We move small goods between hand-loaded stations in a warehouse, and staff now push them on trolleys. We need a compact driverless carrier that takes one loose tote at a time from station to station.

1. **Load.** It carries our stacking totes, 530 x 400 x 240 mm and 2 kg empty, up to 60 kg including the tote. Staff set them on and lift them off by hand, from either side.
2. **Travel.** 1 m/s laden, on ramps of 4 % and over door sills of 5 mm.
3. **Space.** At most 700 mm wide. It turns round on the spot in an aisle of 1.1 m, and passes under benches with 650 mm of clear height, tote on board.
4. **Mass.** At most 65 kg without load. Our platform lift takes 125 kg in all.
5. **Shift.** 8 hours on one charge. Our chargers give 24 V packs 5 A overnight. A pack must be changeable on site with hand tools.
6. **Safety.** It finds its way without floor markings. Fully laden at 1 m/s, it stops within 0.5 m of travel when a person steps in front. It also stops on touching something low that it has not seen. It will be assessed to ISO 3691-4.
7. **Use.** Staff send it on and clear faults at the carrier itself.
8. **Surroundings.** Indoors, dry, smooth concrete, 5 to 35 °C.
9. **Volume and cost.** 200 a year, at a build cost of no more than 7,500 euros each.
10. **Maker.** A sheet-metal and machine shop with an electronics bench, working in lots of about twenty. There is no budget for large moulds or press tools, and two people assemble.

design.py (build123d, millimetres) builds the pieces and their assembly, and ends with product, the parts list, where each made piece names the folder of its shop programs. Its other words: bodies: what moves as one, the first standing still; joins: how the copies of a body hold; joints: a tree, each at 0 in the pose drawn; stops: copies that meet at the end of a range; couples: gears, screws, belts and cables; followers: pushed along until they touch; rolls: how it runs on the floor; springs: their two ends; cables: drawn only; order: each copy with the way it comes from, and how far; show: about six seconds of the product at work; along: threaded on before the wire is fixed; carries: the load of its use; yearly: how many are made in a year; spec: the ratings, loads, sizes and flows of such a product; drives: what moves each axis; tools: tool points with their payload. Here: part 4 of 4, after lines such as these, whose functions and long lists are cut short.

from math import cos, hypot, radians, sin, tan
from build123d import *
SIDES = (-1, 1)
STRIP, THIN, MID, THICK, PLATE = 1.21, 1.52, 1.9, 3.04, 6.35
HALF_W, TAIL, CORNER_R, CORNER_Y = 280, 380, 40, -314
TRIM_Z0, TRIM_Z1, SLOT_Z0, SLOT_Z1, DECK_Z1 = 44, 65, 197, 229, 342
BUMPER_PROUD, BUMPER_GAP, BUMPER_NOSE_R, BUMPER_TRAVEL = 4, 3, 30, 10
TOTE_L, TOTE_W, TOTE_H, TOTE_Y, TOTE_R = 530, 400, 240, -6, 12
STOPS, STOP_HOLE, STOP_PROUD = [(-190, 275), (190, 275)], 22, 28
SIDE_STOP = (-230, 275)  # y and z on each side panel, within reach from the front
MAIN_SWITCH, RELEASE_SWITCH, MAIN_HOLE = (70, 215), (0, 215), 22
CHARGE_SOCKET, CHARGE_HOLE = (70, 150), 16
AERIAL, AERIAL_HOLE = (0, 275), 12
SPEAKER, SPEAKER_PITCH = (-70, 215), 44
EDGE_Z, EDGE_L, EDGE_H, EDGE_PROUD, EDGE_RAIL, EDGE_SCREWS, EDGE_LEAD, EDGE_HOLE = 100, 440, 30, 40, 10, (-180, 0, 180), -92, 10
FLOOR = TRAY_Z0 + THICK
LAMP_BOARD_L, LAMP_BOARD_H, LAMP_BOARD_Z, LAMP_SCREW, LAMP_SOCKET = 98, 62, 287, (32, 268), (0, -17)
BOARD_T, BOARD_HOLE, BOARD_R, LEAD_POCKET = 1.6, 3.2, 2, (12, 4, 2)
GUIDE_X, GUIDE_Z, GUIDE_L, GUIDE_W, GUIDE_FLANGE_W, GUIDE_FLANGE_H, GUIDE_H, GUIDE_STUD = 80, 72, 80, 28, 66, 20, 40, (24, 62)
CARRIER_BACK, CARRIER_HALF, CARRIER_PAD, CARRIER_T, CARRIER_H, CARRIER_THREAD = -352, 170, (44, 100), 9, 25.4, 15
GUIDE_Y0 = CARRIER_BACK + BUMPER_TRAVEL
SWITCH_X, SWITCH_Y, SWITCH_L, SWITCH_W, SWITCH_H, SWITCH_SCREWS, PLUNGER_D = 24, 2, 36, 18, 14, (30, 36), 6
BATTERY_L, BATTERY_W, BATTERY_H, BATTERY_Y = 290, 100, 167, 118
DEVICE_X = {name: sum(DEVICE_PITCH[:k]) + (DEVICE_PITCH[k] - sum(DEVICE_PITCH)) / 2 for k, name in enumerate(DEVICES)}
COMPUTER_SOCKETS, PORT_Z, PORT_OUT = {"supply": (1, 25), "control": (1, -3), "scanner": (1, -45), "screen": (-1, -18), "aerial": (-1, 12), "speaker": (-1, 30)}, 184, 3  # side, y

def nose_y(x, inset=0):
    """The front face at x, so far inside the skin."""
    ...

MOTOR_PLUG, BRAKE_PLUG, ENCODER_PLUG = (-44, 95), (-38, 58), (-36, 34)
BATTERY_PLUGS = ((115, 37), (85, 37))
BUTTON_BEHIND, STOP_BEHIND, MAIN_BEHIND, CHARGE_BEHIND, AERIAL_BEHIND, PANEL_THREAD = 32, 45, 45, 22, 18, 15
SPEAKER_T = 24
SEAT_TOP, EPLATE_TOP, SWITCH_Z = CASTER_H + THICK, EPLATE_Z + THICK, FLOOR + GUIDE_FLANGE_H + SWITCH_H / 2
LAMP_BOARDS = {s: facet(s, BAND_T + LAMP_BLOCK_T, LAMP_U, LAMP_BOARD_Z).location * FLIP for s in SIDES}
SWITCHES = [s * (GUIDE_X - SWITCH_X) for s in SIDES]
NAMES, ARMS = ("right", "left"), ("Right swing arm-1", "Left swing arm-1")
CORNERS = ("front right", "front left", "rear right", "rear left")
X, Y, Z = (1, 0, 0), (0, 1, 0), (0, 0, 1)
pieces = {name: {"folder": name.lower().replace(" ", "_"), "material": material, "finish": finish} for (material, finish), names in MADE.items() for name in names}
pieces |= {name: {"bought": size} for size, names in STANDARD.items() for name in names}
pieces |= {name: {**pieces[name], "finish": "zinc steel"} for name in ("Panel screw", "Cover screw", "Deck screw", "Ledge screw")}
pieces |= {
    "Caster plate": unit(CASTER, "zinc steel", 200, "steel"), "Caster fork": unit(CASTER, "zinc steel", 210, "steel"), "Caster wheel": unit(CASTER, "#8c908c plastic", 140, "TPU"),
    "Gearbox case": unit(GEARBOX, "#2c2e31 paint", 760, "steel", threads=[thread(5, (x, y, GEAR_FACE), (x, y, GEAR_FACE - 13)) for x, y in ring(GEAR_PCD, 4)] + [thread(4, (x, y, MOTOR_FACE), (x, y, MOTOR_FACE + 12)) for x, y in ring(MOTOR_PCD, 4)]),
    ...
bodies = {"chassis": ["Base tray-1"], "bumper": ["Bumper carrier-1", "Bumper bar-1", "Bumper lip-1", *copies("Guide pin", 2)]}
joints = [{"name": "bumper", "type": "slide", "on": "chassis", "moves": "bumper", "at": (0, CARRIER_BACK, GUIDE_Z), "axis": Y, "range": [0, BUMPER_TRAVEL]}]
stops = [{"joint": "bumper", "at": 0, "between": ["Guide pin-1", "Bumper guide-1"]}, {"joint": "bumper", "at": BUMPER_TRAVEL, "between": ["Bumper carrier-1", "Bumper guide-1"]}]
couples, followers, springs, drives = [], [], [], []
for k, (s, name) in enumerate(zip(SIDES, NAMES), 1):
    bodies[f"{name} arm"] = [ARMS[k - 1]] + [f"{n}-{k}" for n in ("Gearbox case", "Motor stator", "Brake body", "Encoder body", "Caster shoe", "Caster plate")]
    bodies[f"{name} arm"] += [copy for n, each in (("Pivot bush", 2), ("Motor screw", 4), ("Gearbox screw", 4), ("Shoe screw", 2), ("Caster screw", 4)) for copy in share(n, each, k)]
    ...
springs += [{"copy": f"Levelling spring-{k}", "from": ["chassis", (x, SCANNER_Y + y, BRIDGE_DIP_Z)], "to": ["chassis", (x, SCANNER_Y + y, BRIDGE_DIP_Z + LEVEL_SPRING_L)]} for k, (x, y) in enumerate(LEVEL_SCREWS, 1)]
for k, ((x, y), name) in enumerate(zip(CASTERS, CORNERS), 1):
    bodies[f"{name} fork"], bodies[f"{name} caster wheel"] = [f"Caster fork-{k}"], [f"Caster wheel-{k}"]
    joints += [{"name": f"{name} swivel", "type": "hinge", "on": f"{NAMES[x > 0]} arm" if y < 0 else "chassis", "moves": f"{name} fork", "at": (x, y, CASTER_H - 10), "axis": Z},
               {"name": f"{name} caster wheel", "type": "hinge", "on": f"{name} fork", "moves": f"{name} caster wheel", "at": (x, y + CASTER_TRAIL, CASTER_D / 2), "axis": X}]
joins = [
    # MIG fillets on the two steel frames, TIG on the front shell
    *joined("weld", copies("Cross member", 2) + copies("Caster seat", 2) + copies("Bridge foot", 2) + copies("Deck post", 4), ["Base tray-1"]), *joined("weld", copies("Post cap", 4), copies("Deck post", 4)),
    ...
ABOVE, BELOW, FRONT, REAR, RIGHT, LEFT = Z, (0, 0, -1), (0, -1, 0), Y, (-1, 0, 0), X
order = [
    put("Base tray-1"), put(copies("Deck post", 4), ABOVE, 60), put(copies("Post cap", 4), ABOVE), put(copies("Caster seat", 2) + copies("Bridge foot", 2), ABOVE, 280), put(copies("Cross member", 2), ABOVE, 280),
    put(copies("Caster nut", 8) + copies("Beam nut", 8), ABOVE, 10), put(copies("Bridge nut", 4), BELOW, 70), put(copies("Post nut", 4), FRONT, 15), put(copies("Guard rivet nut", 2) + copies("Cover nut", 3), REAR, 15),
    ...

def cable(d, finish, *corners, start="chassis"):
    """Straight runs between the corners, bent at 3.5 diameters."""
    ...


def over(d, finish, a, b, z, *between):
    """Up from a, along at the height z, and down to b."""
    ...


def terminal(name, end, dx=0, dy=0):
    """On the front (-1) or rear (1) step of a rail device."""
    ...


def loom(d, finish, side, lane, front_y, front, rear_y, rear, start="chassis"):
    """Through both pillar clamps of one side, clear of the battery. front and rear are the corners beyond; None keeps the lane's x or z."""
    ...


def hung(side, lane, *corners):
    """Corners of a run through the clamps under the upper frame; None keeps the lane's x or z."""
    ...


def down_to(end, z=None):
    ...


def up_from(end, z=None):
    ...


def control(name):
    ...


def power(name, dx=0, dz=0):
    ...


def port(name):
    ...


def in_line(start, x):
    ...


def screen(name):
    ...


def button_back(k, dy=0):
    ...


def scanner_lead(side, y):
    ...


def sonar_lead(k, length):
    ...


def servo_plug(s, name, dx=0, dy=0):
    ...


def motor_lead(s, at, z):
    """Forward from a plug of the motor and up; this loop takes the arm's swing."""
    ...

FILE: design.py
def battery_plug(k, dx=0):
    return (BATTERY_PLUGS[k][0] + dx, BATTERY_Y + BATTERY_PLUGS[k][1], FLOOR + THIN + BATTERY_H + 12)


def behind(fitting, depth, y, dx=0, dz=0):
    """Forward from a fitting of the rear cover as far as y, where its lead loops back, so that the cover can be drawn off."""
    return [(fitting[0] + dx, v, fitting[1] + dz) for v in (TAIL - depth, y)]


RED, DARK, SIGNAL, STOP_WIRE, MOTOR_WIRE = "red rubber", "black rubber", "grey rubber", "yellow rubber", "orange rubber"
SOCKET_H, INLET_H, INLET_PITCH, LOOM_MID, LOOM_HIGH = 7, 4, 3.96, 187, 203  # sockets of 2.5 pitch; the inlet is a JST VH
SWITCH_BACK = GUIDE_Y0 + SWITCH_Y + SWITCH_L + 4

# Rails
#   24 V pack: battery, 30 A fuse, main switch, contactor input; 6 mm2. All returns meet at the minus terminal, which nothing switches.
#   Charging: socket, diode, 6 A fuse, the pack's charge port; 5 A. The diode keeps the pins dead; a bridge in the charger's plug stops the drives.
#   24 V drives: both poles of the contactor in series, then each servo drive; 7.5 A rated, 19 A peak each; 2 x 2.5 mm2.
#     The safety relay charges them through 47 ohm for a second before it closes the contactor, and reads its mirror contact.
#   24 V logic: contactor input, 4 A fuse, 1 mm2, power board (3 A fuse); 2.3 A. From there (2 A fuse, 1.3 A) the safety relay,
#     and through it the scanner, the drives' logic, both brakes (0.3 A each) and the contactor's coil.
#   24 V release: pack side of the main fuse, 2 A fuse, release switch; 0.6 A. It works with the main switch off or a stop pressed;
#     the robot shuts down at 5 % of charge, which leaves it three hours.
#   Two rails of 12 V, 3 A from the power board: the computer (1.3 A); the screen and the control board, which switches the lamps (0.6 A).
#   5 V and 3.3 V are made on the control board, for itself and the sonars (0.15 A).
# Loads and inputs
#   Each motor and its encoder (5 V): two cables to that side's servo drive, which the control board commands by CAN.
#   Each drive's safety cable, from the relay: logic supply, two channels of torque off, and the encoder's pulses for the speed monitor.
#   Each brake: the release switch, which takes it from the relay's output and puts it on the release rail; the relay then holds torque off.
#   Four stop buttons, two channels: torque off, brakes and contactor. Only the first push button, which is wired to the relay, resets them.
#   Scanner, bumper and safety edge, each on two channels of their own: torque off and brakes, with the contactor left in. The relay
#     mutes each for creeping away from it, and sets the scanner's field by the speed.
#     From a contact the delay is 0.05 s. It docks at 0.05 m/s, and stops 3 mm after the bumper trips. It backs and swings its tail at
#     0.3 m/s at most, and at 0.1 m/s once the rear sonars see something; the edge's overtravel is 20 mm, and it stops in 7.
#   Sonar boards, lamp boards, three push buttons and the relay's two states: control board. Scanner data, screen, speaker and aerial: computer.
# Plugs on the boards are keyed against swapping: JST XA for the safety relay's two 24 V leads, JST EH for the computer's supply (2 poles),
#   its link (3) and the push buttons (4), Molex SPOX for CAN, JST XH for the other 12 V leads and the sonars.
# Cables of two and more cores are drawn as one line, which ends at one of their terminals and without its plug
cables = [
    # Pack, switchgear and charging
    over(5, RED, battery_plug(0, 5), terminal("main", -1, -3), 247),
    over(5, DARK, battery_plug(0, -5), terminal("minus", -1, 4, 4), 264),
    cable(5, RED, *behind(MAIN_SWITCH, MAIN_BEHIND, 275, 4, -4), (74, 275, 155), *down_to(terminal("main", 1), 155)),
    cable(5, RED, *behind(MAIN_SWITCH, MAIN_BEHIND, 285, -4, -4), (40, 285, 165), *down_to(terminal("contactor", 1, 14), 165)),
    over(3, RED, terminal("contactor", 1, 18, 6), terminal("logic", 1), 120, (0, 334), (76, 334)),
    over(3, RED, terminal("main", -1, 3, -5), terminal("release", -1, 7, -5), 102),
    cable(4, DARK, *behind(CHARGE_SOCKET, CHARGE_BEHIND, 325, -3, -3), (50, 285, 128), (DEVICE_X["diode"], 285, 128), *down_to(terminal("diode", 1), 128)),
    over(3, RED, terminal("diode", -1, -2, -5), terminal("charging", -1, 6, -5), 102),
    over(4, DARK, terminal("charging", -1, 0, 4), battery_plug(1), 242),
    cable(3, STOP_WIRE, *behind(CHARGE_SOCKET, CHARGE_BEHIND, 342, 2, 3), (0, 342, 175), *down_to(terminal("relay", 1, 18, 4), 175)),
    over(4, STOP_WIRE, terminal("relay", -1, 18, 5), terminal("contactor", -1, 3, 6), 163),
    over(2, RED, terminal("relay", 1, 19, -6), terminal("precharge", 1), 148, (-40, 327), (-20, 327)),
    over(2, RED, terminal("precharge", -1, 0, -5), terminal("contactor", -1, 18, 5), 116),
    # Supplies
    loom(2.4, RED, 1, "top", 26, [*up_from(power("input", -INLET_PITCH / 2, INLET_H), 195), (None, 26, 195)], 254, down_to(terminal("logic", -1))),
    loom(2.4, DARK, 1, "upper outer", 20, [*up_from(power("input", INLET_PITCH / 2, INLET_H), 189), (None, 20, 189)], 272, [(170, 272, 140), (15, 272, 140), *down_to(terminal("minus", -1, -4, 4), 140)]),
    loom(7, DARK, 1, "middle", -142, up_from(servo_plug(1, "supply")), 222, [(120, 222, 140), (10, 222, 140), *down_to(terminal("contactor", -1, 10, -3), 140)]),
    loom(7, DARK, -1, "middle", -142, up_from(servo_plug(-1, "supply")), 222, [(-120, 222, 140), (-62, 218, 140), *down_to(terminal("contactor", -1, -4, -3), 140)]),
    loom(4, DARK, 1, "upper inner", 0, [*up_from(power("safety"), LOOM_HIGH), (None, 0, LOOM_HIGH)], 205, [(120, 210, 173), (-50, 210, 173), *down_to(terminal("relay", -1, 11, -5), 173)]),
    over(4, DARK, power("control"), control("supply"), LOOM_MID),
    cable(4, DARK, *up_from(power("computer"), PORT_Z), *in_line(port("supply"), 10)[::-1]),
    # Drives and brakes
    *[cable(d, finish, *motor_lead(s, at, z), *down_to(servo_plug(s, name), z), start=f"{side} arm")
      for s, side in zip(SIDES, NAMES) for d, finish, at, name, z in ((6, MOTOR_WIRE, MOTOR_PLUG, "motor", 133), (5, "green rubber", ENCODER_PLUG, "encoder", 130))],
    over(4, SIGNAL, control("CAN"), servo_plug(1, "CAN", -4, 3), LOOM_MID),
    over(4, SIGNAL, servo_plug(1, "CAN", -4, -3), servo_plug(-1, "CAN", 0, -3), 108),
    *[loom(5, STOP_WIRE, s, "lower outer", -160, [*up_from(servo_plug(s, "safety")), (s * 110, -160, None)], 239, down_to(terminal("relay", -1, s * 18, -5))) for s in SIDES],
    *[loom(4, DARK, s, "lower inner", -125, [*motor_lead(s, BRAKE_PLUG, 142), (s * 130, -125, 142)], 192, [(s * 120, 192, None), (s * 30, 215, 205), *behind(RELEASE_SWITCH, MAIN_BEHIND, 250, s * 5)[::-1]], f"{side} arm")
      for s, side in zip(SIDES, NAMES)],
    cable(4, DARK, *behind(RELEASE_SWITCH, MAIN_BEHIND, 295, 0, -5), (0, 295, 145), (50, 330, 135), *down_to(terminal("release", 1), 135)),
    cable(5, STOP_WIRE, *behind(RELEASE_SWITCH, MAIN_BEHIND, 280, 0, 7), (-45, 280, 215), (-68, 290, 180), *down_to(terminal("relay", 1, 10, -4), 180)),
    # Stops and guards. The first lead joins the side panels' stop buttons, behind the scanner's way out
    cable(4.5, STOP_WIRE, *[(x, y, SIDE_STOP[1] - 7) for x, y in ((STOP_BEHIND - HALF_W, SIDE_STOP[0]), (-210, SIDE_STOP[0]), (-210, -145), (210, -145), (210, SIDE_STOP[0]), (HALF_W - STOP_BEHIND, SIDE_STOP[0]))]),
    cable(4.5, STOP_WIRE, *hung(1, "top", *in_line((HALF_W - STOP_BEHIND, *SIDE_STOP), 200), (200, -180, None), (None, -150, None), (None, 240, None)), *behind(STOPS[1], STOP_BEHIND, 290, 4)[::-1]),
    cable(4.5, STOP_WIRE, *behind(STOPS[1], STOP_BEHIND, 312, -4), *behind(STOPS[0], STOP_BEHIND, 312, 4)[::-1]),
    cable(4.5, STOP_WIRE, *behind(STOPS[0], STOP_BEHIND, 270, -4), (-120, 270, 235), *down_to(terminal("relay", 1, -10, -4), 200)),
    cable(4, STOP_WIRE, (SWITCHES[1], SWITCH_BACK, SWITCH_Z + 3), (SWITCHES[1], -262, SWITCH_Z + 3), (SWITCHES[0] + 4, -262, SWITCH_Z + 3), (SWITCHES[0] + 4, SWITCH_BACK, SWITCH_Z + 3)),
    loom(4, STOP_WIRE, -1, "outer", -175, [(SWITCHES[0] - 3, SWITCH_BACK, SWITCH_Z + 3), (SWITCHES[0] - 3, -228, SWITCH_Z + 3), (-150, -205, None)], 249, down_to(terminal("relay", -1, -18, 5))),
    cable(4, STOP_WIRE, *behind((EDGE_LEAD, EDGE_Z), EDGE_RAIL, 345), (-125, 345, 140), (-125, 345, 170), *down_to(terminal("relay", 1, -17, 4), 170)),
    loom(4.5, STOP_WIRE, 1, "outer", -180, [*scanner_lead(1, -205), (100, -205, None)], 232, [(120, 232, 166), (-40, 232, 166), *down_to(terminal("relay", -1, 4, 4), 166)]),
    cable(3, STOP_WIRE, *hung(-1, "lower outer", *in_line(button_back(0), -200), (-200, 130, 285), (None, 170, None), (None, 222, None)), (-150, 240, 235), *down_to(terminal("relay", -1, -4, 5), 200)),
    loom(4, SIGNAL, -1, "upper inner", 15, [*up_from(control("safety"), LOOM_HIGH), (None, 15, LOOM_HIGH)], 205, [(-130, 205, None), *down_to(terminal("relay", -1, -10, -4))]),
    # The leads of the right panel's screen and push buttons loop through a frame clamp, so that the panel can be laid aside once its stop button is disconnected
    cable(4, DARK, *hung(-1, "upper outer", *in_line(screen("supply"), -220), (-220, 235, 260), (None, 235, None), (None, 50, None)), *down_to(power("screen"), 250)),
    cable(5, SIGNAL, *hung(-1, "lower inner", *in_line(screen("data"), -205), (-205, 250, 240), (None, 250, None), (None, 0, None)), (-200, -45, 240), *in_line(port("screen"), -200)[::-1]),
    cable(3, SIGNAL, *hung(-1, "top", *in_line(button_back(1, 3), -228), (-228, 260, 305), (None, 260, None), (None, 30, None)), *down_to(control("buttons"), 240)),
    *[cable(3, SIGNAL, *in_line(button_back(a, -3), -232), *in_line(button_back(b, 3), -232)[::-1]) for a, b in ((1, 3), (3, 2))],
    # Computer and sensors
    cable(4, SIGNAL, *up_from(control("computer"), PORT_Z), port("control")),
    cable(5, SIGNAL, *scanner_lead(-1, -205), (-90, -170, PORT_Z), (-36, -130, PORT_Z), *in_line(port("scanner"), -36)[::-1]),
    loom(3, DARK, -1, "upper outer", 10, in_line(port("aerial"), None), 275, [(-120, 300, 255), *behind(AERIAL, AERIAL_BEHIND, 325)[::-1]]),
    loom(3, DARK, -1, "top", 30, in_line(port("speaker"), None), 262, behind(SPEAKER, THICK + SPEAKER_T + PORT_OUT, 300)[::-1]),
    *[cable(4, SIGNAL, *sonar_lead(k, 125), (s * 8, -135, LOOM_MID), *down_to(control(f"sonar {name}"), LOOM_MID)) for k, (s, name) in enumerate(zip(SIDES, NAMES))],
    *[loom(4, SIGNAL, s, "inner", -34, [*up_from(control(f"sonar rear {name}"), 210), (None, -34, 210)], 182, [(s * 150, 215, 120), (s * 140, 290, 125), *sonar_lead(k, 45)[::-1]]) for k, (s, name) in enumerate(zip(SIDES, NAMES), 2)],
]
for s, name in zip(SIDES, NAMES):
    mouth, lead = (tuple((LAMP_BOARDS[s] * Pos(*LAMP_SOCKET, BOARD_T + h)).position) for h in (SOCKET_H, 30))
    cables.append(cable(3, DARK, mouth, lead, *hung(s, "lower outer", (s * 175, -270, lead[2]), (None, -150, None), (None, -80, None)), *down_to(control(f"lamp {name}"), 250)))


product = {
    "name": "Compact logistics AGV with tote",
    "yearly": 200,
    "pieces": pieces,
    "bodies": bodies,
    "joins": joins,
    "joints": joints,
    "stops": stops,
    "couples": couples,
    "followers": followers,
    "springs": springs,
    "drives": drives,
    "tools": [{"on": "Deck-1", "at": (0, TOTE_Y, DECK_Z1), "payload_kg": 60}],
    "rolls": {"along": FRONT, "wheels": [[f"{name} wheel", f"Tyre-{k}"] for k, name in enumerate(NAMES, 1)] + [[f"{name} caster wheel", f"Caster wheel-{k}"] for k, name in enumerate(CORNERS, 1)]},
    "cables": cables,
    "order": order,
    "show": [
        {"light": True, "seconds": 0.4},
        {"move": {"roll": 640}, "seconds": 1.3},
        {"move": {"roll": 690}, "seconds": 0.7},
        {"move": {"roll": 690 + BUMPER_TRAVEL, "bumper": BUMPER_TRAVEL}, "seconds": 0.3},
        {"move": {"roll": 690, "bumper": 0}, "seconds": 0.3},
        {"move": {"roll": 600, **{f"{name} swivel": 180 for name in CORNERS}}, "seconds": 0.8},
        {"move": {"roll": 0}, "seconds": 2.4},
    ],
    "carries": [{"on": ["Deck-1"], "newtons": 600}],
    # The mass includes the empty tote. Of the 85 W, the electronics take 42; brakes and drives take 50 at full load, for 85 % of the time
    "spec": {"grams": 61400, "size": [2 * (HALF_W + STOP_PROUD), None, DECK_Z1 + TOTE_H], "volts": 24, "watts": 85, "run_hours": 8,
             "loads": [{"joint": f"{name} wheel", "newton_metres": drive["peak"]} for name, drive in zip(NAMES, drives)]
             + [{"on": "Bumper bar-1", "newtons": 300, "way": Y, "at": (CARRIER_HALF, nose_y(CARRIER_HALF, -BUMPER_PROUD), GUIDE_Z)}]},
}
